**Background**

An integrator equips greenhouses where vegetables grow in raised beds. Leaf fertiliser is still carried in on people's backs. It wants a driverless tracked agricultural spraying robot that straddles one bed, and it will set up maps, satellite positioning, mobile data and a hand remote for each customer's site.

The maker is a small machine builder with sawing, machining, sheet metal, welding and coating. Foundries, moulders, printers, forges, extruders, gear cutters, heat treaters and electronics houses work for it.

**Goals**

- Carry 150 litres and refill from outside the machine. The near edge of the filling opening lies no more than 450 mm in from the outermost part.
- Cover the full 1.4 m bed pitch in one pass, with leaf tops 200 mm above the furrow floor.
- Apply at least 600 l/ha at 3.5 km/h or more.
- Run 3 hours on a charge from the sites' 48 V chargers, without exhaust.
- Climb a 25 % ramp when full.
- Stop on touching a person anywhere across its front, from full speed, before a hard part reaches them.
- Have an emergency stop on each long side.
- Let one person free a dead machine for pushing or towing, without tools or power.

**Constraints**

- Furrows are 1.4 m apart between centres and 250 mm wide.
- Nothing over the bed may hang lower than 300 mm above the furrow floor.
- Doorways pass 2.0 m of width and 1.4 m of height. Headlands allow a turning circle of 3.0 m.
- Dry mass is at most 550 kg, for a light trailer. Mean ground pressure when full is at most 25 kPa.
- The air is humid, with fertiliser splash. Electrics are protected to IP54.
- Volume is 20 a year. Works cost should be near €15,000, with little money in tooling.

**Design reasoning**

I start with the full machine. The specification carries 400 kg dry, but my running sum of pieces is nearer 456 kg, so I size for 606 kg with 150 litres aboard, or 5,945 N. A 25 % ramp takes 0.243 × 5,945 = 1,440 N, and soft soil perhaps another 600 N. Turning on the spot scrubs the tracks sideways: with friction of 0.6 and 960 mm of ground contact, that is 0.6 × 5,945 × 0.96 / 4 = 860 N m.

**Driving above the crop**

The obvious track is a long oval with its sprocket at one end. Its motor would then lie at idler height. A 110 mm motor centred 230 mm up hangs down to 175 mm, in the crop. I therefore raise the sprocket to 590 mm and make the track a triangle. Both gear motors lie across the hull, end to end. The price is that the track wraps only about 62 degrees of the sprocket, so barely two of its 11 teeth pull. Whether it jumps teeth at peak pull is to be tested.

Each side has a 1.5 kW, 48 V motor of 4.8 N m at 3,000 rpm and a 30:1 planetary reducer. That gives about 135 N m after losses, at 100 rpm. On a pitch radius of 105 mm it is 1,285 N per track, 2,570 N in all, against about 2,040 N on the ramp. With the tracks opposed, 1,285 N × 1.4 m = 1,800 N m turns the machine. A worm reducer would hold the machine without a brake, but it could not be towed. The planetary turns backwards, so each motor has a spring-applied brake. One latching lever behind the right door releases both by a Bowden cable.

The reducer shouldn't carry the belt. At the 270 N m peak the belt pulls the sprocket with about 3.5 kN, 55 mm outside the nearer bearing. The shaft, 42CrMo4, runs in two 6209 bearings 59 mm apart, and the outer one takes 3.5 × 114 / 59 = 6.8 kN of belt load. The reducer hangs on the shaft by its keyed hollow output, and a torque arm with a rubber bush holds it to a frame post. Nothing needs aligning. The 12 x 8 keys bear 13.5 kN on 51 x 3 mm, or 88 MPa.

Five rollers a side at 240 mm spread the load: 5,945 N over 2 × 960 × 180 mm is 17 kPa. Three rollers would cover the same length, but leave 480 mm of belt unsupported between them. Rollers and idlers come to 280 a year, enough for sand castings in ductile iron with turned treads and seats. Turning them from bar would cut most of the metal away. Each runs on two sealed 6205 bearings behind lip seals.

A plain screw could tension the track, but a stone caught in it would then load belt and bearings without limit. I put a caged spring behind the front idler. Its preload is 164 N/mm × 41 mm = 6.7 kN, and a sleeve ends the recoil after 20 mm. By my estimate it gives way above 4.4 kN of track tension, while the peak pull in reverse reaches 3.9 kN.

Each track frame bolts under the hull by two outriggers, S355 tube 60 x 40 x 3 on edge. If one outrigger carries half of the 430 kg above the tracks, the load is 2.1 kN at 155 mm from the joint pad. Sideways scrub adds 1.27 kN at 390 mm. Together they make about 820 N m, or 94 MPa, against a yield strength of 355. Turning reverses the scrub, so the pad welds' fatigue life must be worked out.

**Keeping liquid and electrics apart**

The tank stands behind the drive axis and the battery at the front, where its 45 kg offsets part of the liquid. A full-height bulkhead separates them. Ahead of it, floor, hull sides, front panel and a gasketed cover form a closed bay with two filtered fans. Behind it the floor has open drains, so a spill leaves.

The cost aim settles the body. Moulded covers would need large tools for 20 machines a year. Folded sheet needs none, so I weld a frame of 40 mm square tube and clad it with laser-cut, bent panels. The mass limit makes the upper housing, doors and lid 2 mm aluminium: the lid's sheet weighs about 15 kg, against 33 kg in 1.5 mm steel. The tank is the exception. It needs a seamless gutter and sump that drain it, and rotational moulding in HDPE gives them from a simple two-part mould.

The pump gives 10 l/min at 4 bar. Eight nozzles of 0.8 l/min use 6.4, and the rest returns through a dip tube that stirs the tank. At 66 m/min over 1.4 m that is 690 l/ha. The bar is stainless tube, fixed under the rear cross member. A folding boom would reach further, but one bed doesn't need it. The strainer hangs behind the rear door with its pipe above the liquid, so the tank doesn't run out when its bowl is off.

The 48 V pack feeds the drives through a fuse, an isolator and a contactor. Stop buttons, safety bumper, release lever, remote and computer all open one safety relay, which drops the contactor and closes the brakes. Cables cross the bulkhead in glands. The stop buttons' leads have free loops for the doors' swing, and the lid's antenna cables cross near its hinge line.

**Putting it together and reaching it again**

The frame is welded and powder-coated first. The track units bolt on, and the floor slides in from the rear. Bearing cartridges, gear motors and sprockets follow, then the tracks. Bulkhead, tank and electrics go in from above, the pump from the rear and the battery from the front, before the front panel and bay cover close the bay. The housing drops over the side shelves with 3 mm of play a side, taken up by shims, because two weldments never match. Doors, lid, rear panel and nozzle bar come last. For a track change, the tension nuts run back and the idler draws in by 60 mm.

**Check against the brief**

- Payload: met; the tank holds about 160 litres, against 150.
- Filling: met as drawn. The opening's edge is about 406 mm in from the nozzles, the rearmost part; to be checked again with the rear contact edge.
- Coverage: to be tested. Inner nozzles 185 mm apart and 182 mm above the leaves need a cone of at least 54 degrees. The bar's height is fixed, so taller crops get less overlap.
- Rate and speed: met by calculation, 690 l/ha at 4.0 km/h, against 600 at 3.5.
- Three hours: to be tested. The 4.8 kWh pack lasts about 3.2 hours if the whole machine draws 1.5 kW on soft soil. The supply is 48 V, without exhaust. Whether the sites' chargers suit LiFePO4 and bridge the socket's pilot contacts must be asked of the integrator.
- Ramp: met by calculation, 2,570 N against about 2,040 N.
- Stopping on touch: met by calculation for a standing person; to be tested on wet soil. Someone lying in a furrow would pass under the bumper, 395 mm up, and meet a track: a contact edge ahead of each track, with as much travel as the bumper, must open the safety relay, and isn't drawn yet. The bumper is 1,640 mm wide, over the latch knobs' 1,632 mm, and keeps its full depth over 1,590 mm, across both tracks. Outside the hull a gusset on each side backs its rail. With the brakes' full 2 × 8 × 30 / 0.105 = 4,570 N, or grip of 0.77 of the weight, I estimate 128 mm to stop. That includes 48 mm for a delay of 44 ms in relay and brakes, which has to be measured. I took only 0.6 for turning; at that grip, braking from 1.1 m/s takes 103 mm instead of 80, and the whole stop 151 mm. A bumper 250 mm deep gives only 140 mm after switching, so this one is 300 mm deep and gives 175 mm. That is enough down to a grip of 1.1² / (2 × 9.81 × (0.175 − 0.048)) = 0.49 on the level. Down the 25 % ramp the slope leaves only 0.58 − 0.24 = 0.34 of the weight to brake with, and a stop from full speed would take 182 + 48 = 230 mm; at half speed it takes 45 + 24 = 69 mm. The vehicle board therefore halves the speed wherever the computer's inertial unit reads a fall of more than 5 %; at 5 % the stop from full speed takes 112 + 48 = 160 mm. The unit reads a ramp only once the robot has tipped onto it, so the site's map must also set half speed ahead of each crest. Braking tests on wet soil have to show whether the grip stays above 0.49 + 0.05 = 0.54, which full speed down 5 % needs; if it doesn't, the robot needs more foam or a lower full speed.
- Emergency stops: met, one on each side door; the circuit is to be tested.
- Freeing a dead machine: met, with one lever and two tow eyes; the lever's hand force is to be tested.
- Site equipment: satellite receiver, data modem and the remote's receiver are fitted, but the hand remote itself is not part of this design; reception is to be tested.
- Furrows: met. Tracks are at 1,400 mm centres, and each unit is 215 mm wide over its bolt heads, against 250. Steering within the 17 mm left a side is to be tested.
- Clearance over the bed: met, 342 mm under the feed hose, against 300.
- Doorway: met, 1,640 mm wide over the bumper and 1,290 mm high, against 2,000 and 1,400. On the right side the data antenna would stick out 175 mm and touch a person before the bumper does, so it stands on the lid, with its tip at 1,115 + 175 = 1,290 mm.
- Turning circle: not shown when full. About the tracks' middle it is 2 × √(1.16² + 0.82²) = 2.8 m over the bumper's corners, against 3.0 m, but the liquid moves the turning point back, and 0.1 m uses up the margin. The shift must be worked out.
- Dry mass: met on both figures, 400 and 456 kg, against 550; to be weighed.
- Ground pressure: met, 17 kPa mean, against 25.
- IP54: to be tested on the electrics' bay, and on the pump, solenoid valve and sensors behind it. So is fertiliser splash: the bare aluminium floor and zinc-plated screws may need coating or stainless steel.
- Cost: not costed; parts and hours must be priced against €15,000 before release. Folded sheet, stock tube, standard drives and few moulds serve it.

Nothing looks backwards either. The robot therefore reverses and pivots only at a creep, while someone holds the remote's run button. That isn't driverless at the headlands, so turning alone is missed: before release, contact edges along sides and rear must open the safety relay, and the travel they need has to be worked out. The rear one may stand out only 450 − 406 = 44 mm behind the nozzles, or the filling opening lies too far in, so the creep must be slow enough to stop within that. The model doesn't have these edges yet.

design.py (build123d, millimetres) builds the pieces and their assembly, and ends with product, the parts list, where each made piece names the folder of its shop programs. Its other words: bodies: what moves as one, the first standing still; joins: how the copies of a body hold; joints: a tree, each at 0 in the pose drawn; stops: copies that meet at the end of a range; loops: pins that close a linkage; couples: gears, screws, belts and cables; followers: pushed along until they touch; rolls: how it runs on the floor; springs: their two ends; cables: drawn only; order: each copy with the way it comes from, and how far; show: about six seconds of the product at work; along: threaded on before the wire is fixed; slings: cloth or cord fast to two bodies; carries: the load of its use; yearly: how many are made in a year; spec: the ratings, loads, sizes and flows of such a product; drives: what moves each axis; tools: tool points with their payload. Part 1 of 6:

FILE: design.py
"""Tracked greenhouse spraying robot. It travels toward -x; its left side is -y."""
import math

from build123d import *


LEFT, RIGHT = SIDES = (-1, 1)
SIDE_NAME = {LEFT: "left", RIGHT: "right"}
X, Y, Z = Vector(1, 0, 0), Vector(0, 1, 0), Vector(0, 0, 1)
CUT = Mode.SUBTRACT
CLEAR = {3: 3.4, 4: 4.5, 5: 5.5, 6: 6.6, 8: 9, 12: 13.5, 16: 16.5, 20: 22}  # ISO 273 clearance holes, but a closer one for 16
CLINCH_HOLE = {3: 4.2, 4: 5.4, 6: 8.7}
PANEL_HOLE, LATCH_FLATS = 22.5, 20  # IEC 60947-5-1 panel cut-out; a latch's has two flats
GLAND_HOLE, GLAND_H = 12.5, 21  # M12 x 1.5 cable gland
BIG_GLAND_HOLE, BIG_GLAND = 20.5, (20, 25, 27, 13.4)  # M20 x 1.5 cable gland: thread, flats, height, bore
EDGE = 0.5  # lead-in chamfer of shafts and bores
TIGHT = 0.02  # interference of a seat in which the outer ring turns with its load, N7, and of keys and bushes

# Hull and main frame
HULL_W, HULL_LOW, HULL_TOP = 1200, 380, 820
STEEL_T, ALU_T = 1.5, 2  # sheet; all but the lid is bent to an inner radius of its thickness
TUBE, TUBE_R, WALL, HEAVY_WALL = 40, 4, 2, 3  # EN 10219 square tube
VENT = 4  # weld vent in closed tubes
FRAME_FRONT, FRAME_L = -853.5, 1725
FRAME_REAR, FRAME_X, FRAME_Y = FRAME_FRONT + FRAME_L, FRAME_FRONT + FRAME_L / 2, HULL_W / 2 - STEEL_T
RAIL_Y, RAIL_IN = FRAME_Y - TUBE / 2, FRAME_Y - TUBE
PAD_L, PAD_W, PAD_T, PAD_BOLTS, PAD_YS = 116, 50, 6, 78, (300, 520)  # track frame joint
FRAME_LOW = HULL_LOW + TUBE + 2 * PAD_T
FLOOR_Z = FRAME_LOW + TUBE
POST_L = HULL_TOP - TUBE - FLOOR_Z
END_XS = (FRAME_FRONT + TUBE / 2, FRAME_REAR - TUBE / 2)
DRIVE_POST_X, BATTERY_X, CRADLE_XS = 100, -630, (215, 585)
LOWER_XS = (END_XS[0], BATTERY_X, DRIVE_POST_X, *CRADLE_XS, END_XS[1])
FLOOR_SCREW_Y, PILOT = 500, 3.9  # tapping screws in the cross members
FLOOR_W, DECK_Z = 2 * RAIL_IN - 2, FLOOR_Z + ALU_T
PANEL_W, PANEL_LIP, PANEL_SCREW_Y, PANEL_SCREW_ZS = HULL_W - 4, 25, 532, (508, 755)
TAB_L, TAB_W, TAB_T = 44, 40, 8
GUSSET_W, GUSSET_H, GUSSET_T = 112, 63, 3
BULKHEAD_X, BULKHEAD_FOOT, CABLE_Z = DRIVE_POST_X + TUBE / 2, 36, 755
CABLE_YS = {"remote": -520, "left stop": -490, "left lane": -460, "level": -360, "pump": -190, "pressure": 150, "valve": 190,
            "release": 310, "right lane": 340, "right stop": 370, "satellite": 400, "modem": 512, "reset": 540}  # glands in the bulkhead
CHARGE_Y, BOWDEN_Y = 478, 497
SPILL_HOLE, SPILL_SPOTS = 25, [(x, side * 490) for x in (150, 800) for side in SIDES]  # a drain in each corner of the wet bay
TOW_Y, TOW_W, TOW_T, TOW_HOLE, TOW_OUT = 410, 50, 10, 25, 34  # on the front outriggers; a tow strap passes under hull and safety edge

# The electrics' bay is shut in by floor, hull sides, bulkhead, front panel and a cover under the lid
BAY_X, BAY_L = (END_XS[0] + DRIVE_POST_X) / 2, DRIVE_POST_X - END_XS[0] - TUBE
LEDGE_W, LEDGE_LIP, BAY_T, BAY_LIP, DRIP_LIP, DRIP_GAP = 36, 20, 1.5, 15, 12, 2
RIVET_HOLE, RIVET_HEAD, RIVET_HEAD_T, RIVET_INSET = 9, 13, 1.5, 5.5  # blind rivet nuts M6; the cover is screwed down on their heads
GASKET_W, GASKET_T, GASKET_L, GASKET_SPAN = 20, 2.4, BAY_L + TUBE - 2 * RIVET_INSET, 1084  # length and span of its middle line
MEMBER_NUTS, LEDGE_NUTS = (-400, 0, 400), (-330, 0, 330)
BAY_SCREWS = [(end * GASKET_L / 2, y) for end in (-1, 1) for y in MEMBER_NUTS] + [(x, side * GASKET_SPAN / 2) for side in SIDES for x in LEDGE_NUTS]
PANEL_SEAL_T, PANEL_GAP = 2, 1.5  # the front panel's tabs stand proud of the frame by the gap
WEEP_HOLE, WEEP_L, WEEP_SPOTS = 16, 18, [(x, side * 490) for x in (-780, 50) for side in SIDES]  # a one-way drain in each corner of its floor
FAN, FAN_H, FAN_FLANGE, FAN_HOLE, FAN_SCREWS, FAN_Y, FAN_Z, FILTER_H = 120, 25, 4, 115.6, 105, 440, 620, 12
ISOLATOR_AT, ISOLATOR_HOLE, ISOLATOR_SCREWS, BUZZER_AT, BUZZER_DEPTH = (-340, 725), 36, 52, (340, 725), 40
RANGER_Y, RANGER_Z, RANGER_THREAD, RANGER_DEPTH = 180, 745, 30, 55
LANE_Z = 865  # a ranger in the front band looks along each track's lane; at 1 m the four 30 degree lobes close up over 1930
# The safety edge is a foam bumper that switches after 25 and then gives 175 more; from 1.1 m/s the full machine stops in 151 at a grip of 0.6.
# The nearest hard thing, the isolator's knob, lies 270 behind its face. The front cross member backs it, and a gusset each overhanging end.
BUMPER, BUMPER_R, BUMPER_Z, BUMPER_RAIL = (1640, 100, 300), 25, 445, 10
BUMPER_ROW, BUMPER_OUTLET = 40, (300, 12)  # its screws stand in a row above the cross member and one below
BUMPER_SCREWS = [(y, row * BUMPER_ROW) for y in (-480, -160, 160, 480) for row in (-1, 1)]

# Band, doors and lid
BAND_L, BAND_W, BAND_TOP, BAND_RIM, BAND_FOOT = 1750, 1500, 1025, 30, 30
BAND_SCREW_XS, BAND_SCREW_Z = (-780, -570, -360, 360, 570, 780), 848
SHELF_L, SHELF_W, SHELF_LIP = 1682, 183, 46  # the overhang's underside
# Band and frame are weldments that hold 2 either way. The band drops on with 3 a side across and 4 along; shims take up the gap at each screw.
BAND_GAP, LEAD_IN, LEAD_IN_ANGLE, SHELF_SLOT, SHIM = 3, (40, 16), 20, (16, 8), 22
SHELF_Y = BAND_W / 2 - ALU_T - BAND_GAP
SIDE_DOOR, SIDE_DOOR_Z, SIDE_OPENING, SIDE_OPENING_Z = (580, 190), 912, (552, 118), 931
REAR_DOOR, REAR_DOOR_Z, REAR_OPENING = (936, 164), 903, (908, 130)
DOOR_DEPTH = 12
DOOR_SEAL_W, DOOR_SEAL_H, DOOR_SQUEEZE, DOOR_RIB_L = 9, 14, 1.8, 760  # the rib keeps the long rear door flat on its seal
DOOR_FACE = ALU_T + DOOR_SEAL_H - DOOR_SQUEEZE
SIDE_LATCH, REAR_LATCH, STOP_AT = (-255, -13), (436, -8), (130, 5)  # from the door's middle
BULLET_D, BULLET_L, BULLET_PIN, BULLET_LIFT, BULLET_AT, BULLET_TAIL = 12, 60, 7, 22, 42, 7
DOOR_SWINGS = {"left": 135, "right": 135, "rear": 168}
CHECK_X, CHECK_YS, CHECK_W, CHECK_T, CHECK_LOOP = 70, (53, 95), 15, 1.2, 190  # a strap from door to band keeps the stop button off the band
STOP_PLATE = (22.3, 48, 1.5)
LOOP_X, LOOP_YS = 240, (480, 700)  # a stop button's lead runs inward, and loops back to the shelf by the door's hinges
RESET_X, RESET_Z = 740, 930  # behind the right track
STUB_X, STUB_Y, STUB_D, STUB_L, STUB_WASHER = 0, 260, 34, 175, (17, 50, 3)  # on the lid, well away from the other two antennas
SOCKET_Y, SOCKET_Z, SOCKET_THREAD = 676, 850, 30
LID_TOP, LID_FLAT, LID_BASE = 1115, (1390, 1430), (1740, 1490)
LID_R, LID_RELIEF = 8, 3  # two of its four bends run along the sheet's grain, and need more than the least radius
SEAL_T, SEAL_W, SEAL_INSET, SEAL_SQUEEZE = 6, 20, 3, 2.2
LID_FOOT = BAND_TOP + SEAL_T - SEAL_SQUEEZE
LID_H = LID_TOP - LID_FOOT - 1.5
END_SLOPE, SIDE_SLOPE = (math.degrees(math.atan2(LID_H, (base - flat) / 2)) for base, flat in zip(LID_BASE, LID_FLAT))
RIB_W, RIB_H, RIB_R, RIB_L, CROSS_RIB_XS = 20, 30, 3, 1360, (-200, 480)
HINGE_Y, HINGE_L, HINGE_LEAF, HINGE_T, HINGE_D, HINGE_HOLES = 690, 70, 40, 2.5, 10, ((29, -20), (29, 20))  # by the corners, which take the gas springs' thrust
HINGE_X = -BAND_L / 2 - HINGE_D / 2
HINGE_Z = LID_TOP + (HINGE_X + LID_FLAT[0] / 2) * math.tan(math.radians(END_SLOPE)) + HINGE_D / 2 / math.cos(math.radians(END_SLOPE))
STRUT_L, STRUT_STROKE, STRUT_EYE_T, STRUT_FOOT, STRUT_HEAD = 495, 200, 10, (-680, 937), (-398, 1069)
LID_SWING = 50
STRUT_SHUT = math.dist(STRUT_FOOT, STRUT_HEAD)
STRUT_OPEN = math.dist(STRUT_FOOT, tuple(Vector(HINGE_X, HINGE_Z) + (Vector(STRUT_HEAD) - Vector(HINGE_X, HINGE_Z)).rotate(Axis.Z, LID_SWING))[:2])
STAY_W, STAY_T, STAY_SLOT, SPACER_L = 22, 2, 8.5, 7  # a slotted stay beside each gas spring ends the lid's swing, and is only ever pulled
STRUT_TUBE, STRUT_GUIDE, STRUT_PISTON = 262, 24, 10
# The right gas spring has a locking tube. In the last 4 of the stroke its spring tips it under the cylinder; a hand presses it back to let the lid down.
LOCK_D, LOCK_WALL, LOCK_ENDS, LOCK_TILT = 22, 1, (20.2, 228), 1.6  # from the rod's eye
LUG_T, LUG_R, LUG_BASE, PIN_D, PIN_L = 5, 12, 60, 8, 30  # each pin lies in two lugs, a rib's width apart
LID_LATCH_X, LID_LATCH_Y, LATCH_BRACKET, LATCH_BRACKET_T = 817, 300, (48, 86), 3  # two latches under the lid, reached through the rear door
HANDLE_SPAN, HANDLE_DOWN = 128, 95  # down the rear slope
GRIP_X, GRIP_DOWN = 50, 45  # a second handle, on the right slope, is 1770 high when the lid is open
WHIP_X, WHIP_D, WHIP_H = -550, 20, 90  # the remote control's antenna
ANTENNA_X, ANTENNA_D, COAX_AT = 590, 150, (27, 27)
COAX_Y = 300  # the antennas' cables run forward under the lid
MAST_D, MAST_H, MAST_FLANGE, MAST_FLANGE_T, MAST_SCREWS, MAST_THREAD, MAST_PITCH = 20, 75, 54, 5, 38, 15.9, 2.309  # 5/8-11 UNC survey thread

# Track: 180 x 60 rubber track with steel cores
TRACK_Y, TRACK_W, TRACK_PITCH, TRACK_LINKS = 700, 180, 60, 54
CARCASS, CORD, TREAD = 22, 8, 16  # the cords lie CORD under the inner face
TOOTH_HOLE, GUIDE_LUG_H, GUIDE_LUG_YS = (36, 24), 20, (14, 35)
SPROCKET_Z, SPROCKET_TEETH, SPROCKET_T = 590, 11, 20
PITCH_R = TRACK_PITCH * SPROCKET_TEETH / 2 / math.pi
TOOTH_H, TOOTH_BASE, TOOTH_TIP = 19, 32, 22
ROLLER_D, ROLLER_PITCH, ROLLERS = 120, 240, 5
ROLLER_XS = [(k - (ROLLERS - 1) / 2) * ROLLER_PITCH for k in range(ROLLERS)]
ROLLER_Z = TREAD + CARCASS + ROLLER_D / 2
IDLER_D, REAR_IDLER, FRONT_IDLER = 170, (577, 230), (-594.5, 275)
WHEEL_W, WHEEL_GAP, WHEEL_HUB_L, WHEEL_HUB_D, WHEEL_RIM, WHEEL_DRAFT = 124, 82, 92, 66, 6, math.tan(math.radians(10))
WHEEL_BEARING, WHEEL_SEAL, WHEEL_CLIP = (25, 52, 15), (25, 52, 7), (55, 2)  # 6205; DIN 3760; DIN 472 groove
WHEEL_SHOULDER, AXLE_COLLAR, END_FLOAT = (44, 40), 30, 0.2  # the collar is shorter than the shoulder by the float
CLIP_PLAY, AXLE_TAP, AXLE_PLAY, AXLE_FLATS, FLAT_L, FLAT_R = 0.15, 28, 0.4, 22, 12, 5
AXLE_SLIP = 0.03  # f7 seats, onto which the 6205s' inner rings slip
BEAM_W, BEAM_T, BEAM_R, BEAM_LOW, BEAM_TOP = 180, 3, 6, 64, 190
BEAM_ENDS, BEAM_FOOT, BEAM_NOSE_ZS, BEAM_SLOTS = (-545, 606), 502, (118, 172), (-478, 494)
WEB_H, WEB_ARCH, WEB_ARCH_R, WEB_SNIP = 100, 40, 20, 8  # a web under the front and the rear uprights braces the beam's cheeks in a skid turn
FORK_W, FORK_T, FORK_R, FORK_H, FORK_REACH = 144, 6, 8, 56, 100  # inside
YOKE_T = 12  # stiffens the fork's back
EAR_BASE, EAR_LOW, EAR_R = (470, 560), 130, 24  # the ears lap the beam's cheeks
OUTRIGGER_X, OUTRIGGER_IN, LADDER_Y, MIDDLE_X = 370, 270, 60, -120
LADDER_H, LADDER_TOP = 60, HULL_LOW + TUBE  # outriggers and outer rail: EN 10219 tube 60 x 40, on edge
LADDER_LOW = LADDER_TOP - LADDER_H
UPRIGHT_XS = (-OUTRIGGER_X, MIDDLE_X, OUTRIGGER_X)
OUTRIGGER_L = TRACK_Y + LADDER_Y + TUBE / 2 - OUTRIGGER_IN
GUIDE_L, GUIDE_WALL, GUIDE_R, GUIDE_PLATE, GUIDE_PLATE_T = 108, 4, 8, (150, 70), 5  # EN 10219 tube 40 x 40 x 4, whose corners run from R6.4 to R9.6
SLIDE, SLIDE_CHAMFER, GUIDE_PLAY, GUIDE_BORE_R = 32, 3, 0.8, 3  # the bore is broached to size, seam and all; the bar's corners are milled clear of it
RECOIL, RUN_BACK = 20, 40  # the idler's way against the spring, up to the stop sleeve; the tension nuts' way, which all but unloads it
TAKE_UP = RECOIL + RUN_BACK
NIPPLE_AT, WELD_NUT_H = 30, 5  # from the guide's middle
SLIDE_X = FRONT_IDLER[0] + FORK_REACH + FORK_T + YOKE_T
GUIDE_X = SLIDE_X + TAKE_UP + GUIDE_L / 2
ROD_D, ROD_L, ROD_TAP, ROD_PITCH, SLIDE_TAP, NUT_H, LOCKNUT_H, CAGE_WASHER = 20, 375, 30, 2.5, 34, 18, 10, (21, 37, 3)
# The cage nut behind the abutment sets the idler for 2.6 kN of track tension. The caged spring, 6.7 kN, gives way only above
# 4.4 kN, so at the drive's peak pull in reverse the slack run keeps about 1.3 kN.
# A sleeve inside the spring (164 N/mm) stops it 19 short of solid, at 10 kN and 580 MPa, which is 38 % of the wire's strength.
SPRING_WIRE, SPRING_D, SPRING_COILS, SPRING_FREE, SPRING_FITTED = 14, 76, 10, 248, 207  # closed and ground ends
ABUTMENT_X, ABUTMENT_W, ABUTMENT_H, ABUTMENT_T, ABUTMENT_R, ABUTMENT_HOLE = -20, 110, 100, 8, 15, 26  # inside; the hole clears the rod however the bar tilts in its guide
SEAT_T, SEAT_SPIGOT, SEAT_BORE = 6, (46, 10), 21
SLEEVE_D, SLEEVE_WALL, SLEEVE_L = 30, 4, SPRING_FITTED - 2 * SEAT_SPIGOT[1] - RECOIL
SPRING_X, CAGE_X = ABUTMENT_X - SEAT_T - SPRING_FITTED, ABUTMENT_X + ABUTMENT_T
SLIDE_L = SPRING_X - SEAT_T - NUT_H - LOCKNUT_H - RUN_BACK - SLIDE_X  # its end stops the nuts

# Final drive. Stations run outward from the drive plate's inner face.
DRIVE_PLATE_T, DRIVE_PLATE_H = 10, 200
DRIVE_Y = FRAME_Y - DRIVE_PLATE_T
FLANGE_D, FLANGE_PCD, REGISTER = 150, 130, 110  # frame 115 planetary reducer
HOUSING_FLANGE, BARREL_D, BARREL_L = 21, 105, 78
SKIN_HOLE = 116  # its edge is seal-welded to the drive plate all round, inside the housing's screws
O_RING, O_GROOVE = (112, 2.5), (3.4, 1.9)  # bore and cord; width and depth of its groove under the housing's flange, ISO 3601-2
MAIN_BEARING, MAIN_BEARING_ZS, MAIN_CLIP, SHAFT_SEAL = (45, 85, 19), (-12, 47), (88.5, 3), (45, 62, 8)  # 6209, k5 on the shaft and H7 in the housing; DIN 472; DIN 3760
SHAFT_COLLAR, SHAFT_SEAT, SHAFT_TIGHT, SHAFT_TAP = 53, 40, 0.01, 28
HUB_D, HUB_FLANGE, HUB_SPIGOT, HUB_L, HUB_PCD, HUB_SCREWS = 115, 12, 66, 70, 92, 6
HUB_Z = TRACK_Y - SPROCKET_T / 2 - HUB_FLANGE - DRIVE_Y
SHAFT_STEP = -HOUSING_FLANGE - 1  # the reducer's hollow output is pushed up to it
HUB_KEY, KEY_DEPTH, KEY_HUB_DEPTH = (12, 8, 63), 5, 3.3  # DIN 6885; 88 MPa on its flank at the peak torque
KEY_ZS = (SHAFT_STEP - HUB_L / 2 + 0.5, HUB_Z + HUB_L / 2 - 0.5)
END_WASHER_D, END_WASHER_T = 56, 8
ARM_T, ARM_EYE, ARM_EYE_D, ANCHOR, ANCHOR_T = 12, (-DRIVE_POST_X, 155), 46, (32, 40), 15  # the gear motor hangs on the shaft; a torque arm holds it to the front post
BUSH, BUSH_SLEEVE = (12.2, 25, 23), (18, 28)
ANCHOR_Z = RAIL_IN - DRIVE_Y - ANCHOR_T
REDUCER_Z, REDUCER_L, REDUCER_SQUARE, RATIO = ANCHOR_Z - (BUSH_SLEEVE[1] + ARM_T) / 2, 165, 115, 30
HOLLOW_D, HOLLOW_END, SET_SCREW_Z = 55, SHAFT_STEP - REDUCER_Z, 30  # the last two from the reducer's face
MOTOR_L, MOTOR_SQUARE, MOTOR_FLANGE, MOTOR_PILOT, MOTOR_SHAFT, MOTOR_TAIL = 160, 110, 12, 95, 19, 14
MOTOR_Z, MOTOR_PLUG = REDUCER_Z - REDUCER_L, (76, -125)
BRAKE_D, BRAKE_L, BRAKE_PCD, ENCODER_D, ENCODER_L, ENCODER_EARS = 103, 43, 90, 50, 18, 62
LEVER_Z, LEVER_L, LEVER_EYE, LEVER_SWING = 33, 130, 122, 10  # the brake's hand release, which springs back
# One Bowden cable draws both hand releases together: its wire pulls the left one, and its sheath pushes the right one.
# Its lever stands on the shelf behind the right door, and opens a switch in the safety chain as soon as it leaves its rest.
RELEASE_AT, RELEASE_PIVOT, RELEASE_ARM, RELEASE_L, RELEASE_SWING = (90, 680), 20, 43, 140, 60
RELEASE_T, RELEASE_W, RELEASE_BLADE, RELEASE_REACH, RELEASE_FEET = 3, 56, 6, 90, ((-35, -19), (70, 19))  # the reach: from the pivot to the sheath's seat
WIRE_D, WIRE_HOLE, SHEATH_D, BOWDEN_BEND, BOWDEN_Z = 2, 3, 5, 70, SPROCKET_Z + LEVER_EYE

# Spray system
TANK, TANK_X, TANK_R, TANK_WALL = (470, 900, 420), 420, 25, 5  # 160 litres
NECK_D, NECK_H, NECK_OPENING, GROOVE, RIB_Y, STRAP_Y, STRAP_W, STRAP_T, STRAP_SCREWS = 256, 24, 170, 6, 172, 280, 25, 1.5, 510
NECK_AT = 72  # behind the tank's middle, so that the opening is within 300 of the rear wall
NECK_X = TANK_X + NECK_AT
CHOCK, CHOCK_T, CHOCK_SCREWS, CHOCK_SET, CHOCK_Y, END_CHOCK_X = (36, 120, 40), 3, (21, 80), 3.5, 190, 480  # slotted stops round tank and battery
# A gutter across the tank's floor falls 3.6 degrees from both sides to a sump, which hangs through the deck between two cross members.
SUMP_X, SUMP_L, SUMP_DEPTH, SUMP_R, SUMP_PLAY, GUTTER, GUTTER_END, GUTTER_MARGIN = 478, 110, 28, 11, 10, (122, 800), 7, 20
DRAIN, PICK_UP_BORE = (SUMP_X, 28), 12.5  # the pick-up is stretched over its tails
FOOT_Y, FOOT_D, FOOT_H, FOOT_PORT, FOOT_GAP = -25, 34, 34, 22, 3  # the pick-up's weighted foot stands in the sump
SUMP_Z = DECK_Z - SUMP_DEPTH
TANK_TOP, TANK_REAR = DECK_Z + TANK[2], TANK_X + TANK[0] / 2
CAP_D, CAP_SKIRT, RING_D, RING_T, RING_H, RING_SCREWS = 200, 16, 230, 6, 30, 214
G_HALF, G_PITCH, G_DEPTH, PORT_HOLE, BOSS_D, BOSS_H = 21, 1.814, 12, 18, 38, 16  # ISO 228 G1/2
LINE_X, LINE_Z, OUTLET_Y, PUMP_Y, RETURN_X, RETURN_Y, LEVEL_Y = 705, 520, -360, -94, 590, 226, -360
ELBOW_L, VALVE_L, STRAINER_L, HOSE_L, PUMP_W, REGULATOR_L, SOLENOID_L, BARB_L = 25, 56, 80, 80, 90, 80, 60, 25
TAIL_HEX, TAIL_REACH, TAIL_BLOCK, HOLDER_T, HOLDER_R = 8, 28, 14, 4, 21  # a hose tail clamps the strainer, and another the drain valve, to its holder
VALVE_Y = OUTLET_Y - ELBOW_L
STRAINER_X, STRAINER_Y, STRAINER_Z = 770, -430, 900  # behind the rear door, above the liquid
COCK_X, COCK_Y, COCK_Z = 755, 118, SUMP_Z - BOSS_H - TAIL_REACH  # the drain valve, just inside the hull's rear edge
DIP_L, JET_D, JET_UP, JET_ROWS = 410, 2, 18, 6  # the bypass returns through four jets near the tank's bottom
REGULATOR_Y = PUMP_Y + PUMP_W / 2 + HOSE_L
SOLENOID_Y = REGULATOR_Y + REGULATOR_L
BYPASS_AT, SENSOR_AT, PORT_H, BARB_NECK, BARB_RISE = 20, 60, 20, 17, 0.5
PUMP_FEET, REGULATOR_FEET = [(x, y) for x in (50, 110) for y in (-47, 47)], [(-32, 40), (32, 40)]
BIG_HOSE, SMALL_HOSE, HOSE_BEND = (13, 19), (10, 16), 50
FEED_X, FEED_LOW, FEED_GROMMET = 810, 350, 25
BAR_X, BAR_W, BAR_D, BAR_WALL, BAR_BEND, BAR_DROP = 975, 1240, 12, 1.5, 20, 38
NOZZLE_PITCH, NOZZLES, BAR_HOLE, SOCKET_D, SOCKET_L, SPIGOT_L, FEED_ANGLE, FEED_COLLAR = 185, 6, 7, 14, 16, 2, 45, 8
NOZZLE_YS = [(k - (NOZZLES - 1) / 2) * NOZZLE_PITCH for k in range(NOZZLES)]
NOZZLE_THREAD, NOZZLE_DEPTH = 10, 10  # M10 x 1
BRACKET_YS, BRACKET_W, BRACKET_T, CLIP_T, CLIP_GAP, CLIP_SCREW = (-540, -185, 185, 540), 30, 6, 0.8, 0.2, 16
BRACKET_Z = FRAME_LOW - BRACKET_T
BAR_Z = BRACKET_Z - CLIP_T - BAR_D / 2

# Electrics
BATTERY, TRAY_L, TRAY_LIP, CLAMP_Y, CLAMP_SCREWS = (280, 520, 230), 356, 25, 130, 324
BATTERY_POSTS = {"plus": (80, -215), "minus": (80, 215), "can": (80, -60), "charge": (80, 60)}
FOOT_T = 4
UNITS = {  # where each copy stands, its base, the holes in it, its height, and its terminals
    "Motor drive": ([(-225, -445), (-225, 445)], (190, 120), [(x, y) for x in (-85, 85) for y in (-48, 48)], 54,
                    {"plus": (-55, -35), "minus": (-55, 35), "motor": (55, 0), "encoder": (18, -40), "brake": (18, 40), "can": (-18, 0),
                     "sto in": (-18, -40), "sto out": (-18, 40)}),
    "Main fuse": ([(-420, -350)], (40, 130), [(0, -55), (0, 55)], 30, {"in": (0, 28), "out": (0, -28)}),
    "Branch fuse": ([(-225, -280)], (44, 110), [(0, -45), (0, 45)], 30, {"in 1": (-10, -14), "in 2": (10, -14), "out 1": (-10, 18), "out 2": (10, 18)}),
    "Brake fuse": ([(-420, 212)], (30, 110), [(0, -45), (0, 45)], 30, {"in": (0, 18), "out": (0, -18)}),
    "Contactor": ([(-290, -280)], (60, 100), [(0, -40), (0, 40)], 70, {"in": (-15, -8), "out": (15, -8), "tap": (-12, 14), "coil": (12, 14)}),
    "Bus bar": ([(-170, -280), (-420, 350)], (36, 160), [(0, -70), (0, 70)], 22, {k: (0, 24 * (k - 2)) for k in range(5)}),
    "Converter": ([(-290, 280), (-180, 280)], (80, 140), [(0, -60), (0, 60)], 42, {"plus": (-20, -30), "minus": (-20, 30), "out": (20, 0), "out 2": (0, 0)}),
}
POST_H = 8
BOX, BOX_T, BOX_RIM, BOX_X, BUFFER_H, BOX_FEET = (280, 340, 70), 1.5, 18, -255, 15, [(x, y) for x in (-80, 80) for y in (-150, 150)]
BOX_Z, COVER_LIP, COVER_PLAY = DECK_Z + BUFFER_H, 14, 2
COVER_SCREWS = [(x, side * (BOX[1] / 2 + BOX_RIM - 7)) for x in (-90, 90) for side in SIDES]
BOARD, BOARD_X, BOARD_T, STANDOFF = (92, 264), 46, 1.6, 10
BOARD_HOLES = [(x, y) for x in (-40, 24) for y in (-126, 0, 126)]
TERMINALS, TERMINAL_PITCH, TERMINAL_Z = ("left fan", "left drive", "level", "pump", "battery", "pressure", "valve", "supply", "pump supply", "right drive", "right fan"), 22, 16
TERMINAL_YS = {name: (k - (len(TERMINALS) - 1) / 2) * TERMINAL_PITCH for k, name in enumerate(TERMINALS)}
MODULES = {"Remote receiver": (-112, (44, 30, 18)), "Navigation computer": (-15, (64, 106, 34)), "Safety relay": (98, (64, 68, 36))}
MODULE_X, MODULE_EAR, LINK_X = -62, 7, -38
COMPUTER_LEADS = ("left lane", "left ranger", "buzzer", "right ranger", "right lane", "satellite", "modem")
RELAY_LEADS = ("left stop", "bumper", "coil", "sto", "release", "right stop", "reset", "brake supply")
ENTRY_PITCH, LEAD_PITCH = 13, 8  # of the glands, and of the modules' terminals
ENTRY_YS, LEAD_YS = ({name: MODULES[module][0] + (k - (len(leads) - 1) / 2) * pitch for module, leads in zip(MODULES, (("remote",), COMPUTER_LEADS, RELAY_LEADS)) for k, name in enumerate(leads)}
                     for pitch in (ENTRY_PITCH, LEAD_PITCH))
GLAND_ZS = {name: TERMINAL_Z + 22 * (name in TERMINALS[::2] + COMPUTER_LEADS[1::2] + RELAY_LEADS[1::2]) for name in (*TERMINALS, *ENTRY_YS)}  # two rows leave room for a spanner


# ---------------------------------------------------------------- features

def at(x, y, z, up=Z, along=None):
    """A place whose z points along up."""
    up = Vector(up)
    return Location(Plane((x, y, z), x_dir=along or (X if abs(up.X) < 0.1 else Y), z_dir=up))


def facing(side, x, y, z):
    """A place on one side of the robot whose z points outward and whose y points up."""
    return at(x, side * y, z, Y * side, X * -side)


def circle(diameter, count, start=0):
    turns = [math.radians(start + 360 * k / count) for k in range(count)]
    return [(diameter / 2 * math.cos(t), diameter / 2 * math.sin(t)) for t in turns]


def square(pitch):
    return [(x * pitch / 2, y * pitch / 2) for x in (-1, 1) for y in (-1, 1)]


def disc(diameter, low, high, spots=((0, 0),), on=Plane.XY, mode=Mode.ADD):
    """Round bosses or holes square to a plane."""
    with Locations(*[on.location * Pos(x, y, (low + high) / 2) for x, y in spots]):
        Cylinder(diameter / 2, abs(high - low), mode=mode)


def block(length, width, low, high, spots=((0, 0),), radius=0, on=Plane.XY, mode=Mode.ADD):
    """Rectangular pads or windows square to a plane."""
    with BuildSketch(on.offset(low)) as outline:
        with Locations(*spots):
            RectangleRounded(length, width, radius) if radius else Rectangle(length, width)
    extrude(outline.sketch, amount=high - low, dir=on.z_dir, mode=mode)


def prism(corners, low, high, on=Plane.XY, mode=Mode.ADD):
    with BuildSketch(on.offset(low)) as outline:
        Polygon(*corners, align=None)
    extrude(outline.sketch, amount=high - low, dir=on.z_dir, mode=mode)


def hexagon(flats, low, high, on=Plane.XY, mode=Mode.ADD):
    prism(circle(flats / math.cos(math.pi / 6), 6), low, high, on, mode)


def contour(start, steps, side=1, edge=EDGE):
    """The (radius, z) line of a turned outside (side 1) or bore (-1) from steps (diameter, up to z), with chamfered corners."""
    points, radii = [], [d / 2 for d, _ in steps]
    for k, (r, (_, end)) in enumerate(zip(radii, steps)):
        first = min(edge, side * (r - radii[k - 1])) if k else edge
        last = min(edge, side * (r - radii[k + 1])) if k + 1 < len(steps) else edge
        points += [(r - side * first, start), (r, start + first)] if first > 0 else [(r, start)]
        points += [(r, end - last), (r - side * last, end)] if last > 0 else [(r, end)]
        start = end
    return list(dict.fromkeys(points))


def turned(outside, bore=None, on=Plane.XY):
    """Revolves an outside and a bore, both as rising (radius, z) lines."""
    bore = bore or [(0, outside[0][1]), (0, outside[-1][1])]
    with BuildSketch(Plane(on.origin, x_dir=on.x_dir, z_dir=-on.y_dir)) as section:
        Polygon(*dict.fromkeys(outside + bore[::-1]), align=None)
    revolve(section.sketch, axis=Axis(on.origin, on.z_dir))


def tapped(diameter, pitch, depth, on):
    """A blind tapped hole under a plane: the thread, and the tap drill's run-out and point."""
    core, floor = diameter - pitch, depth + 3 * pitch
    with BuildSketch(Plane(on.origin, x_dir=on.x_dir, z_dir=-on.y_dir)) as section:
        Polygon((0, 0), (0, -floor - 0.3 * core), (core / 2, -floor), (core / 2, -depth), (diameter / 2, -depth), (diameter / 2, 0), align=None)
    revolve(section.sketch, axis=Axis(on.origin, on.z_dir), mode=CUT)


def tube(length, wall=WALL, width=TUBE, height=TUBE, radius=TUBE_R):
    block(width, height, -length / 2, length / 2, radius=radius, on=Plane.YZ)
    block(width - 2 * wall, height - 2 * wall, -length / 2, length / 2, radius=radius - wall, on=Plane.YZ, mode=CUT)


def fold(base, start, end, angle, t, radius=None):
    """Bends the sheet on a plane up (or down, for a negative angle) along an edge that has the metal on its left.
    Gives the flange's plane: x along the bend from its middle, y away from it."""
    a, b, radius = base.from_local_coords(start), base.from_local_coords(end), radius or t
    along, up = (b - a).normalized(), base.z_dir
    axis = Axis(a + up * (t + radius if angle > 0 else -radius), -along if angle > 0 else along)
    revolve(Face(Wire.make_polygon([a, b, b + up * t, a + up * t])), axis=axis, revolution_arc=abs(angle))
    turn = Axis((0, 0, 0), axis.direction)
    middle = axis.position + ((a + b) / 2 - axis.position).rotate(turn, abs(angle))
    return Plane(middle, x_dir=-along, z_dir=up.rotate(turn, abs(angle)))


def flange(base, start, end, length, t, angle=90, radius=None, taper=0):
    """A bend and the flat beyond it, which narrows by taper at each end."""
    face, half = fold(base, start, end, angle, t, radius), math.dist(start, end) / 2
    prism([(-half, 0), (half, 0), (half - taper, length), (taper - half, length)], 0, t, face)
    return face


def edges_of(length, width, short=0):
    """The +x, +y, -x and -y edges of a rectangle, each shortened at both ends."""
    x, y = length / 2, width / 2
    return [((x, short - y), (x, y - short)), ((x - short, y), (short - x, y)), ((-x, y - short), (-x, short - y)), ((short - x, -y), (x - short, -y))]


def pan(length, width, depth, t, rim=0):
    """A tray of those outer sizes, open toward +z, with closed corners; its two y walls may turn out into a rim."""
    flat = (length - 4 * t, width - 4 * t)
    block(*flat, 0, t)
    for k, (start, end) in enumerate(edges_of(*flat, short=t / 2)):
        wall, half, wing = fold(Plane.XY, start, end, 90, t), math.dist(start, end) / 2, 1.5 * t - 0.2
        top = depth - (4 if rim and k % 2 else 2) * t
        prism([(-half, 0), (half, 0), (half + wing, wing), (half + wing, top), (-half - wing, top), (-half - wing, wing)], 0, t, wall)
        if rim and k % 2:
            flange(wall, (half + wing, top), (-half - wing, top), rim - t, t, angle=-90)


def lashing(span, height, screws, top_radius):
    """A webbing strap drawn tight by its buckle over a load of that span and height, its bolt-on ends on z = 0."""
    t, top = STRAP_T, Plane((0, 0, height + STRAP_T), x_dir=X, z_dir=-Z)
    block(span - 2 * top_radius, STRAP_W, 0, t, on=top)
    for start, end in edges_of(span - 2 * top_radius, STRAP_W)[::2]:
        drop = height - top_radius - 2 * t
        leg = flange(top, start, end, drop, t, radius=top_radius)
        flange(leg, (STRAP_W / 2, drop), (-STRAP_W / 2, drop), (screws - span) / 2 + 12 - 2 * t, t, angle=-90)
    block(46, STRAP_W + 6, height + t, height + t + 13, radius=3)
    disc(CLEAR[6], 0, t, circle(screws, 2), mode=CUT)


def lug(base_from, base_to, eye, radius):
    """The outline of an ear that rises from a base on y = 0 to a round end about eye."""
    tangents = []
    for x, way in ((base_to, 1), (base_from, -1)):
        turn = math.atan2(-eye[1], x - eye[0]) + way * math.acos(radius / math.dist((x, 0), eye))
        tangents.append((eye[0] + radius * math.cos(turn), eye[1] + radius * math.sin(turn)))
    with BuildSketch() as outline:
        with BuildLine():
            Polyline(tangents[1], (base_from, 0), (base_to, 0), tangents[0])
            ThreePointArc(tangents[0], (eye[0], eye[1] + radius), tangents[1])
        make_face()
    return outline.sketch


def pipe(corners, bend, inner, outer):
    """A tube or hose along a line with rounded corners."""
    with BuildLine() as path:
        FilletPolyline(*corners, radius=bend)
    with BuildSketch(Plane(corners[0], z_dir=Vector(corners[1]) - Vector(corners[0]))) as section:
        Circle(outer / 2)
        Circle(inner / 2, mode=CUT)
    sweep(section.sketch, path=path.wire())


def keyway(key, radius, z):
    """A round-ended keyway in a shaft's +y side."""
    with BuildSketch(Plane((0, radius - KEY_DEPTH, z), x_dir=Z, z_dir=Y)) as slot:
        SlotOverall(key[2], key[0] - TIGHT)  # DIN 6885 tight seat, P9
    extrude(slot.sketch, amount=KEY_DEPTH + 1, mode=CUT)


ALONG_X, ALONG_Y = Plane.YZ, Plane(origin=(0, 0, 0), x_dir=-X, z_dir=Y)  # y is up in both
DOWN = Plane(origin=(0, 0, 0), x_dir=X, z_dir=-Z)


# ---------------------------------------------------------------- main frame and hull

def make_side_rail():
    with BuildPart() as rail:
        tube(FRAME_L)
    return rail.part


PILOT_SPOTS = [(side * FLOOR_SCREW_Y, 0) for side in SIDES]


def make_cross_member():
    with BuildPart() as member:
        tube(2 * RAIL_IN)
        disc(PILOT, 0, TUBE / 2, PILOT_SPOTS, mode=CUT)
    return member.part


def make_bay_member():
    with BuildPart() as member:  # the bay lies toward +y
        tube(2 * RAIL_IN)
        disc(RIVET_HOLE, 0, TUBE / 2, [(x, RIVET_INSET) for x in MEMBER_NUTS], mode=CUT)
        disc(PILOT, -TUBE / 2, 0, PILOT_SPOTS, ALONG_Y, CUT)
    return member.part


def make_bay_ledge():
    with BuildPart() as ledge:  # its lip's outside lies on y = 0
        block(BAY_L, LEDGE_W - 2 * STEEL_T, 0, STEEL_T, [(0, -LEDGE_W / 2 - STEEL_T)])
        flange(Plane.XY, (BAY_L / 2, -2 * STEEL_T), (-BAY_L / 2, -2 * STEEL_T), LEDGE_LIP - 2 * STEEL_T, STEEL_T)
        disc(RIVET_HOLE, 0, STEEL_T, [(x, GASKET_SPAN / 2 - RAIL_IN) for x in LEDGE_NUTS], mode=CUT)
    return ledge.part


def make_bay_cover():
    front, rear, half = -(GASKET_L + GASKET_W) / 2, BULKHEAD_X + ALU_T + DRIP_GAP - BAY_T - BAY_X, (GASKET_SPAN + GASKET_W) / 2
    middle = Plane(((front + rear) / 2, 0, 0))
    with BuildPart() as cover:  # a tray that sheds what lands on it over the bulkhead, into the wet bay
        block(rear - front, 2 * half, 0, BAY_T, on=middle)
        drip, *walls = edges_of(rear - front, 2 * half, short=2)
        flange(middle, *drip, DRIP_LIP - 2 * BAY_T, BAY_T, angle=-90)
        for start, end in walls:
            flange(middle, start, end, BAY_LIP - 2 * BAY_T, BAY_T)
        disc(CLEAR[6], 0, BAY_T, BAY_SCREWS, mode=CUT)
    return cover.part


def make_bay_gasket():
    with BuildPart() as gasket:  # it sticks under the cover, and is drawn at its free height
        block(GASKET_L + GASKET_W, GASKET_SPAN + GASKET_W, -GASKET_T, 0)
        block(GASKET_L - GASKET_W, GASKET_SPAN - GASKET_W, -GASKET_T, 0, mode=CUT)
        disc(RIVET_HEAD, -GASKET_T, 0, BAY_SCREWS, mode=CUT)
    return gasket.part


def make_tow_eye():
    root = TOW_OUT + TUBE - TUBE_R
    with BuildPart() as eye:  # a flat under the front outrigger
        block(root, TOW_W, 0, TOW_T, [(root / 2, 0)])
        disc(TOW_W, 0, TOW_T)
        disc(TOW_HOLE, 0, TOW_T, mode=CUT)
    return eye.part


def make_corner_post(wall=WALL, length=POST_L):
    with BuildPart() as post:
        tube(length, wall)
        disc(VENT, 0, TUBE / 2, mode=CUT)
    return post.part


def make_track_bearer():
    return make_corner_post(HEAVY_WALL, 2 * RAIL_IN)


def make_drive_post():
    return make_corner_post(HEAVY_WALL)


def drive_plate_blank():
    with BuildPart() as plate:
        block(2 * DRIVE_POST_X - TUBE, DRIVE_PLATE_H, 0, DRIVE_PLATE_T)
        disc(BARREL_D + 0.8, 0, DRIVE_PLATE_T, mode=CUT)
        disc(8, 0, DRIVE_PLATE_T, circle(FLANGE_PCD, 4, 45), mode=CUT)
    return plate.part


def make_drive_plate():
    with BuildPart() as plate:  # its inner face lies on z = 0
        add(drive_plate_blank())
        with BuildSketch() as groove:
            Circle((sum(O_RING) + O_GROOVE[0]) / 2)
            Circle((sum(O_RING) - O_GROOVE[0]) / 2, mode=CUT)
        extrude(groove.sketch, amount=O_GROOVE[1], mode=CUT)
    return plate.part


def make_joint_pad():
    with BuildPart() as pad:
        block(PAD_L, PAD_W, 0, PAD_T, radius=6)
        disc(CLEAR[12], 0, PAD_T, circle(PAD_BOLTS, 2), mode=CUT)
    return pad.part


def make_panel_tab():
    with BuildPart() as tab:
        block(TAB_L, TAB_W, 0, TAB_T, [(RAIL_IN - PANEL_SCREW_Y - TAB_L / 2, 0)], radius=2)
        disc(8, 0, TAB_T, mode=CUT)
    return tab.part


def make_hull_side():
    with BuildPart() as side:
        block(FRAME_L + 2 * ALU_T + PANEL_GAP, HULL_TOP - HULL_LOW, 0, STEEL_T, [(FRAME_X - PANEL_GAP / 2, (HULL_TOP - HULL_LOW) / 2)])
        disc(SKIN_HOLE, 0, STEEL_T, [(0, SPROCKET_Z - HULL_LOW)], mode=CUT)
        block(TUBE + 2, 2 * TUBE + 2, 0, STEEL_T, circle(2 * OUTRIGGER_X, 2), radius=2, mode=CUT)
    return side.part


def end_panel():
    """The outside lies on z = 0, the lower edge on y = 0."""
    prism([(-PANEL_W / 2, 2 * ALU_T), (PANEL_W / 2, 2 * ALU_T), (PANEL_W / 2, HULL_TOP - HULL_LOW), (-PANEL_W / 2, HULL_TOP - HULL_LOW)], 0, ALU_T)
    flange(Plane.XY, (-PANEL_W / 2, 2 * ALU_T), (PANEL_W / 2, 2 * ALU_T), PANEL_LIP - 2 * ALU_T, ALU_T)
    disc(CLEAR[8], 0, ALU_T, [(side * PANEL_SCREW_Y, z - HULL_LOW) for side in SIDES for z in PANEL_SCREW_ZS], mode=CUT)


FAN_SPOTS, RANGER_SPOTS, LANE_SPOTS = ([(side * y, z) for side in SIDES] for y, z in ((FAN_Y, FAN_Z), (RANGER_Y, RANGER_Z), (TRACK_Y, LANE_Z)))
BUMPER_SPOTS, BUMPER_LEAD = [(y, BUMPER_Z + z) for y, z in BUMPER_SCREWS], (BUMPER_OUTLET[0], BUMPER_Z + BUMPER_ROW)


def make_front_panel():
    heights = Plane((0, -HULL_LOW, 0))
    with BuildPart() as panel:
        end_panel()
        disc(FAN_HOLE, 0, ALU_T, FAN_SPOTS, heights, CUT)
        disc(CLEAR[4], 0, ALU_T, [(y + u, z + v) for y, z in FAN_SPOTS for u, v in square(FAN_SCREWS)], heights, CUT)
        disc(ISOLATOR_HOLE, 0, ALU_T, [ISOLATOR_AT], heights, CUT)
        disc(CLEAR[4], 0, ALU_T, [(ISOLATOR_AT[0] + u, ISOLATOR_AT[1] + v) for u, v in square(ISOLATOR_SCREWS)], heights, CUT)
        disc(RANGER_THREAD + 0.6, 0, ALU_T, RANGER_SPOTS, heights, CUT)
        disc(PANEL_HOLE, 0, ALU_T, [BUZZER_AT], heights, CUT)
        disc(CLEAR[5], 0, ALU_T, BUMPER_SPOTS, heights, CUT)
        disc(GLAND_HOLE, 0, ALU_T, [BUMPER_LEAD], heights, CUT)
    return panel.part


def make_panel_seal():
    width, height = PANEL_W, HULL_TOP - FRAME_LOW
    with BuildPart() as seal:  # as wide as the tubes, so that it also closes the side rails' ends; drawn at its free height
        block(width, height, 0, PANEL_SEAL_T)
        block(2 * RAIL_IN, height - 2 * TUBE, 0, PANEL_SEAL_T, mode=CUT)
    return seal.part


def make_rear_panel():
    with BuildPart() as panel:
        end_panel()
        block(BRACKET_W + 3, BRACKET_T + 3, 0, ALU_T, [(y, BRACKET_Z + BRACKET_T / 2 - HULL_LOW) for y in BRACKET_YS], radius=1, mode=CUT)
    return panel.part


def make_shelf():
    half, rise = SHELF_L / 2, SHELF_LIP - 2 * STEEL_T
    with BuildPart() as shelf:  # its lip's outside lies on y = 0
        block(SHELF_L, SHELF_W - 2 * STEEL_T, 0, STEEL_T, [(0, -SHELF_W / 2 - STEEL_T)])
        lip = flange(Plane.XY, (half, -2 * STEEL_T), (-half, -2 * STEEL_T), rise, STEEL_T)
        for start in (half, LEAD_IN[0] - half):  # a tab at each end guides the band on
            flange(lip, (start, rise), (start - LEAD_IN[0], rise), LEAD_IN[1], STEEL_T, angle=LEAD_IN_ANGLE)
        with BuildSketch(Plane.XZ) as slots:
            with Locations(*[(x, BAND_SCREW_Z - HULL_TOP) for x in BAND_SCREW_XS]):
                SlotOverall(*SHELF_SLOT)
        extrude(slots.sketch, amount=STEEL_T, mode=CUT)
        block(LUG_BASE + 10, 2 * (FRAME_Y - 1 - SHELF_Y + SHELF_W), 0, STEEL_T, [(end * (STRUT_FOOT[0] + LUG_R - LUG_BASE / 2), -SHELF_W) for end in (-1, 1)], radius=2, mode=CUT)  # round the strut lugs
    return shelf.part


def make_right_shelf():
    with BuildPart() as shelf:
        add(make_shelf())
        disc(CLINCH_HOLE[6], 0, STEEL_T, RELEASE_FEET, Plane((RELEASE_AT[0], RELEASE_AT[1] - SHELF_Y, 0)), CUT)
    return shelf.part


def make_band_shim():
    with BuildPart() as shim:  # it drops over the screw; the pack is drawn as one
        block(SHIM, SHIM, 0, BAND_GAP, radius=2)
        disc(CLEAR[6], 0, BAND_GAP, mode=CUT)
        block(CLEAR[6], SHIM, 0, BAND_GAP, [(0, -SHIM / 2)], mode=CUT)
    return shim.part


def make_gusset():
    with BuildPart() as gusset:
        prism([(0, 0), (0, -GUSSET_H), (4, -GUSSET_H), (GUSSET_W, -3), (GUSSET_W, 0)], -GUSSET_T / 2, GUSSET_T / 2)
    return gusset.part


FLOOR_SCREWS = [(x, side * FLOOR_SCREW_Y) for x in LOWER_XS for side in SIDES]
UNIT_SCREWS = [(x + u, y + v) for spots, _, holes, _, _ in UNITS.values() for x, y in spots for u, v in holes]
UNIT_SCREWS += [(LINE_X + x, REGULATOR_Y + y) for x, y in REGULATOR_FEET]
CLAMP_SPOTS = [(end * CLAMP_SCREWS / 2, side * CLAMP_Y) for end in (-1, 1) for side in SIDES]
STRAP_SPOTS = [(TANK_X + end * STRAP_SCREWS / 2, side * STRAP_Y) for end in (-1, 1) for side in SIDES]
PUMP_SPOTS = [(LINE_X + x, PUMP_Y + y) for x, y in PUMP_FEET]
CHOCK_HOLES = [(CHOCK_SCREWS[0], side * CHOCK_SCREWS[1] / 2) for side in SIDES]
CHOCKS = [at(TANK_X + end * TANK[0] / 2, side * CHOCK_Y, DECK_Z, Z, X * end) for end in (-1, 1) for side in SIDES]
CHOCKS += [at(END_CHOCK_X, side * TANK[1] / 2, DECK_Z, Z, Y * side) for side in SIDES] + [at(BATTERY_X + end * BATTERY[0] / 2, 0, DECK_Z + ALU_T, Z, X * end) for end in (-1, 1)]
CHOCK_SPOTS = [tuple((place * Pos(*hole)).position)[:2] for place in CHOCKS for hole in CHOCK_HOLES]
FLOOR_NUTS = UNIT_SCREWS + STRAP_SPOTS + CHOCK_SPOTS + PUMP_SPOTS + [(BATTERY_X + x, y) for x, y in CLAMP_SPOTS] + [(BOX_X + x, y) for x, y in BOX_FEET]


def make_floor():
    with BuildPart() as floor:
        block(FRAME_L - 1, FLOOR_W, 0, ALU_T, [(FRAME_X, 0)], radius=3)
        disc(CLEAR[5], 0, ALU_T, FLOOR_SCREWS, mode=CUT)
        disc(CLINCH_HOLE[6], 0, ALU_T, FLOOR_NUTS, mode=CUT)
        disc(FEED_GROMMET, 0, ALU_T, [(FEED_X, 0)], mode=CUT)
        block(*(size + 2 * SUMP_PLAY for size in GUTTER), 0, ALU_T, [(SUMP_X, 0)], SUMP_R + SUMP_PLAY, mode=CUT)
        disc(SPILL_HOLE, 0, ALU_T, SPILL_SPOTS, mode=CUT)
        disc(WEEP_HOLE, 0, ALU_T, WEEP_SPOTS, mode=CUT)
    return floor.part


BULKHEAD_GLANDS = [(y, CABLE_Z) for y in CABLE_YS.values()] + [(BOWDEN_Y, BOWDEN_Z)]

def make_bulkhead():
    with BuildPart() as bulkhead:  # its foot lies on z = 0, its dry face on x = 0
        block(BULKHEAD_FOOT - ALU_T, FLOOR_W, 0, ALU_T, [(-(BULKHEAD_FOOT + ALU_T) / 2, 0)])
        flange(Plane.XY, (-ALU_T, -FLOOR_W / 2), (-ALU_T, FLOOR_W / 2), HULL_TOP - DECK_Z - 2 * ALU_T, ALU_T)
        disc(CLEAR[5], 0, ALU_T, [(-TUBE / 2, side * FLOOR_SCREW_Y) for side in SIDES], mode=CUT)
        disc(CLEAR[5], 0, ALU_T, [(side * FLOOR_SCREW_Y, HULL_TOP - TUBE / 2 - DECK_Z) for side in SIDES], ALONG_X, CUT)
        disc(GLAND_HOLE, 0, ALU_T, [(y, z - DECK_Z) for y, z in BULKHEAD_GLANDS], ALONG_X, CUT)
        disc(BIG_GLAND_HOLE, 0, ALU_T, [(CHARGE_Y, CABLE_Z - DECK_Z)], ALONG_X, CUT)
    return bulkhead.part


# ---------------------------------------------------------------- band, doors and lid

BAND_H = BAND_TOP - HULL_TOP


def band_wall(length, low):
    """A wall of the band with its mitred rim: outside on z = 0, lower edge on y = 0."""
    top, half = BAND_H - 2 * ALU_T, length / 2
    prism([(-half, low), (half, low), (half, top), (-half, top)], 0, ALU_T)
    half -= 2 * ALU_T + 0.5 if low == 0 else ALU_T + 0.5
    flange(Plane.XY, (half, top), (-half, top), BAND_RIM - 2 * ALU_T, ALU_T, taper=BAND_RIM - 2 * ALU_T)


def make_left_band():
    with BuildPart() as wall:
        band_wall(BAND_L, 0)
        block(*SIDE_OPENING, 0, ALU_T, [(0, SIDE_OPENING_Z - HULL_TOP)], radius=6, mode=CUT)
        disc(CLEAR[6], 0, ALU_T, [(x, BAND_SCREW_Z - HULL_TOP) for x in BAND_SCREW_XS], mode=CUT)
    return wall.part


def make_right_band():
    with BuildPart() as wall:
        add(make_left_band())
        disc(PANEL_HOLE, 0, ALU_T, [(RESET_X, RESET_Z - HULL_TOP)], mode=CUT)
    return wall.part


def band_end():
    half = BAND_W / 2 - ALU_T
    band_wall(2 * half, 2 * ALU_T)
    flange(Plane.XY, (-half, 2 * ALU_T), (half, 2 * ALU_T), BAND_FOOT - 2 * ALU_T, ALU_T)


def make_front_band():
    with BuildPart() as wall:
        band_end()
        disc(CLINCH_HOLE[6], 0, ALU_T, [(side * HINGE_Y + v, HINGE_Z - u - HULL_TOP) for side in SIDES for u, v in HINGE_HOLES], mode=CUT)
        disc(RANGER_THREAD + 0.6, 0, ALU_T, [(y, z - HULL_TOP) for y, z in LANE_SPOTS], mode=CUT)
    return wall.part


def make_rear_band():
    with BuildPart() as wall:
        band_end()
        block(*REAR_OPENING, 0, ALU_T, [(0, REAR_DOOR_Z - HULL_TOP)], radius=6, mode=CUT)
        disc(SOCKET_THREAD + 0.6, 0, ALU_T, [(-SOCKET_Y, SOCKET_Z - HULL_TOP)], mode=CUT)
    return wall.part


def latch_hole(x, y, t):
    with BuildSketch() as hole:
        with Locations((x, y)):
            Circle(PANEL_HOLE / 2)
            Rectangle(2 * PANEL_HOLE, LATCH_FLATS + 0.5, mode=Mode.INTERSECT)
    extrude(hole.sketch, amount=t, mode=CUT)


def make_side_door():
    with BuildPart() as leaf:  # outside on z = 0
        pan(*SIDE_DOOR, DOOR_DEPTH, ALU_T)
        latch_hole(-SIDE_LATCH[0], SIDE_LATCH[1], ALU_T)
        disc(PANEL_HOLE, 0, ALU_T, [(-STOP_AT[0], STOP_AT[1])], mode=CUT)
    return leaf.part


def make_rear_door():
    with BuildPart() as leaf:  # outside on z = 0
        pan(*REAR_DOOR, DOOR_DEPTH, ALU_T)
        latch_hole(-REAR_LATCH[0], REAR_LATCH[1], ALU_T)
    return leaf.part


def make_door_rib():
    with BuildPart() as rib:
        tube(DOOR_RIB_L, WALL, RIB_W, RIB_H, RIB_R)
    return rib.part


def make_door_seal(size):
    length, width = size[0] - 4 * ALU_T, size[1] - 4 * ALU_T - 6
    with BuildPart() as seal:  # a soft hollow profile, drawn solid and at its free height, midway between band and door
        block(length, width, -DOOR_SQUEEZE / 2, DOOR_SEAL_H - DOOR_SQUEEZE / 2, radius=6)
        block(length - 2 * DOOR_SEAL_W, width - 2 * DOOR_SEAL_W, -DOOR_SQUEEZE, DOOR_FACE, radius=2, mode=CUT)
    return seal.part


def make_door_hinge_pin():
    with BuildPart() as half:
        disc(BULLET_D, -BULLET_L / 2, 0)
        fillet(half.edges().group_by(Axis.Z)[0], 4)
        block(BULLET_TAIL, 5, 5 - BULLET_L / 2, 0, [(-BULLET_TAIL / 2, 0)])  # weld tail
        turned(contour(-1, [(BULLET_PIN, BULLET_LIFT)]))
    return half.part


def make_door_hinge_cap():
    with BuildPart() as half:
        disc(BULLET_D, 0, BULLET_L / 2)
        fillet(half.edges().group_by(Axis.Z)[-1], 4)
        block(BULLET_TAIL, 5, 0, BULLET_L / 2 - 5, [(-BULLET_TAIL / 2, 0)])  # weld tail
        disc(BULLET_PIN + 0.2, 0, BULLET_LIFT + 1, mode=CUT)
    return half.part


CHECK_ENDS = ((CHECK_YS[0], DOOR_FACE - ALU_T), (CHECK_YS[1], -ALU_T))  # on the insides of door and band


def make_check_strap():
    (door_y, door_z), (band_y, band_z), tab = *CHECK_ENDS, 11
    corners = [(door_y - tab, door_z), (door_y + tab, door_z), (door_y + tab, -CHECK_LOOP), (band_y - tab, -CHECK_LOOP), (band_y - tab, band_z), (band_y + tab, band_z)]
    with BuildPart() as strap:  # folded, as it lies behind the shut door
        with BuildLine() as path:
            FilletPolyline(*[(0, y, z - CHECK_T / 2) for y, z in corners], radius=3)
        with BuildSketch(Plane(path.wire() @ 0, x_dir=X, z_dir=Y)) as section:
            Rectangle(CHECK_W, CHECK_T)
        sweep(section.sketch, path=path.wire())
        for y, z in CHECK_ENDS:
            disc(7, z - CHECK_T, z, [(0, y)], mode=CUT)
    return strap.part


CAM_Z, CAM_T, CAM_RAMP, WING_DROP = -DOOR_FACE - ALU_T, 3, 2.5, 4


def make_latch_housing():
    with BuildPart() as housing:
        disc(38, 0, 13)
        chamfer(housing.edges().group_by(Axis.Z)[-1], 3)
        disc(22, CAM_Z + 0.2, 0)
        block(22, 4, CAM_Z, 0, [(0, side * (LATCH_FLATS / 2 + 2)) for side in SIDES], mode=CUT)
        disc(12.2, CAM_Z, 13, mode=CUT)
    return housing.part


def make_latch_knob():
    with BuildPart() as knob:
        block(26, 16, 24, 52, radius=6)
        fillet(knob.edges().group_by(Axis.Z)[-1], 4)
        disc(18, 13.2, 24)
        disc(12, CAM_Z, 13.2)
        block(8, 8, CAM_Z - CAM_T, CAM_Z)
    return knob.part


def make_latch_cam():
    with BuildPart() as cam:
        block(50, 18, CAM_Z - CAM_T, CAM_Z, [(15, 0)], radius=6)
        block(8, 8, CAM_Z - CAM_T, CAM_Z, mode=CUT)
        for side in SIDES:  # ramps that draw the door onto its seal
            prism([(side * 3, CAM_Z), (side * 9, CAM_Z), (side * 9, CAM_Z - CAM_RAMP)], 14, 40, ALONG_X, CUT)
        hexagon(11, CAM_Z - CAM_T - 4, CAM_Z - CAM_T)  # its retaining screw
    return cam.part


def make_lid_latch_cam():
    top = CAM_Z - CAM_T
    crown = [(-21, WING_DROP), (-3, 0), (3, 0), (21, WING_DROP)]
    with BuildPart() as cam:  # it hangs knob down, so its wings slope away from the face that is turned from the knob
        block(28, 18, top, CAM_Z, [(4, 0)])
        prism([(y, top + drop) for y, drop in crown] + [(y, CAM_Z + drop) for y, drop in crown[::-1]], 16, 40, ALONG_X)  # a wing passes under the band's rim before the seal is squeezed
        disc(80, top, CAM_Z + WING_DROP, mode=Mode.INTERSECT)
        block(8, 8, top, CAM_Z, mode=CUT)
        hexagon(11, top - 4, top)  # its retaining screw
    return cam.part


def make_panel_nut(thread, flats):
    with BuildPart() as nut:
        hexagon(flats, 0, 5)
        disc(thread, 0, 5, mode=CUT)
    return nut.part


def make_stop_body():
    with BuildPart() as body:
        disc(30, 0, 11)
        fillet(body.edges().group_by(Axis.Z)[-1], 1.2)
        disc(22, -13, 0)
        disc(18.3, 5, 11, mode=CUT)
    return body.part


def make_stop_head():
    with BuildPart() as head:
        disc(40, 20, 39)
        fillet(head.edges().group_by(Axis.Z)[-1], 9.5)
        fillet(head.edges().group_by(Axis.Z)[0], 1.5)
        disc(18, 10, 20)
    return head.part


def make_stop_contacts():
    with BuildPart() as contacts:
        block(30, 30, -19, -13, radius=2)
        block(9.7, 38, -47, -19, circle(10, 2))
    return contacts.part


def make_reset_cap():
    with BuildPart() as cap:
        disc(18, 9.5, 14)
        fillet(cap.edges().group_by(Axis.Z)[-1], 1)
    return cap.part
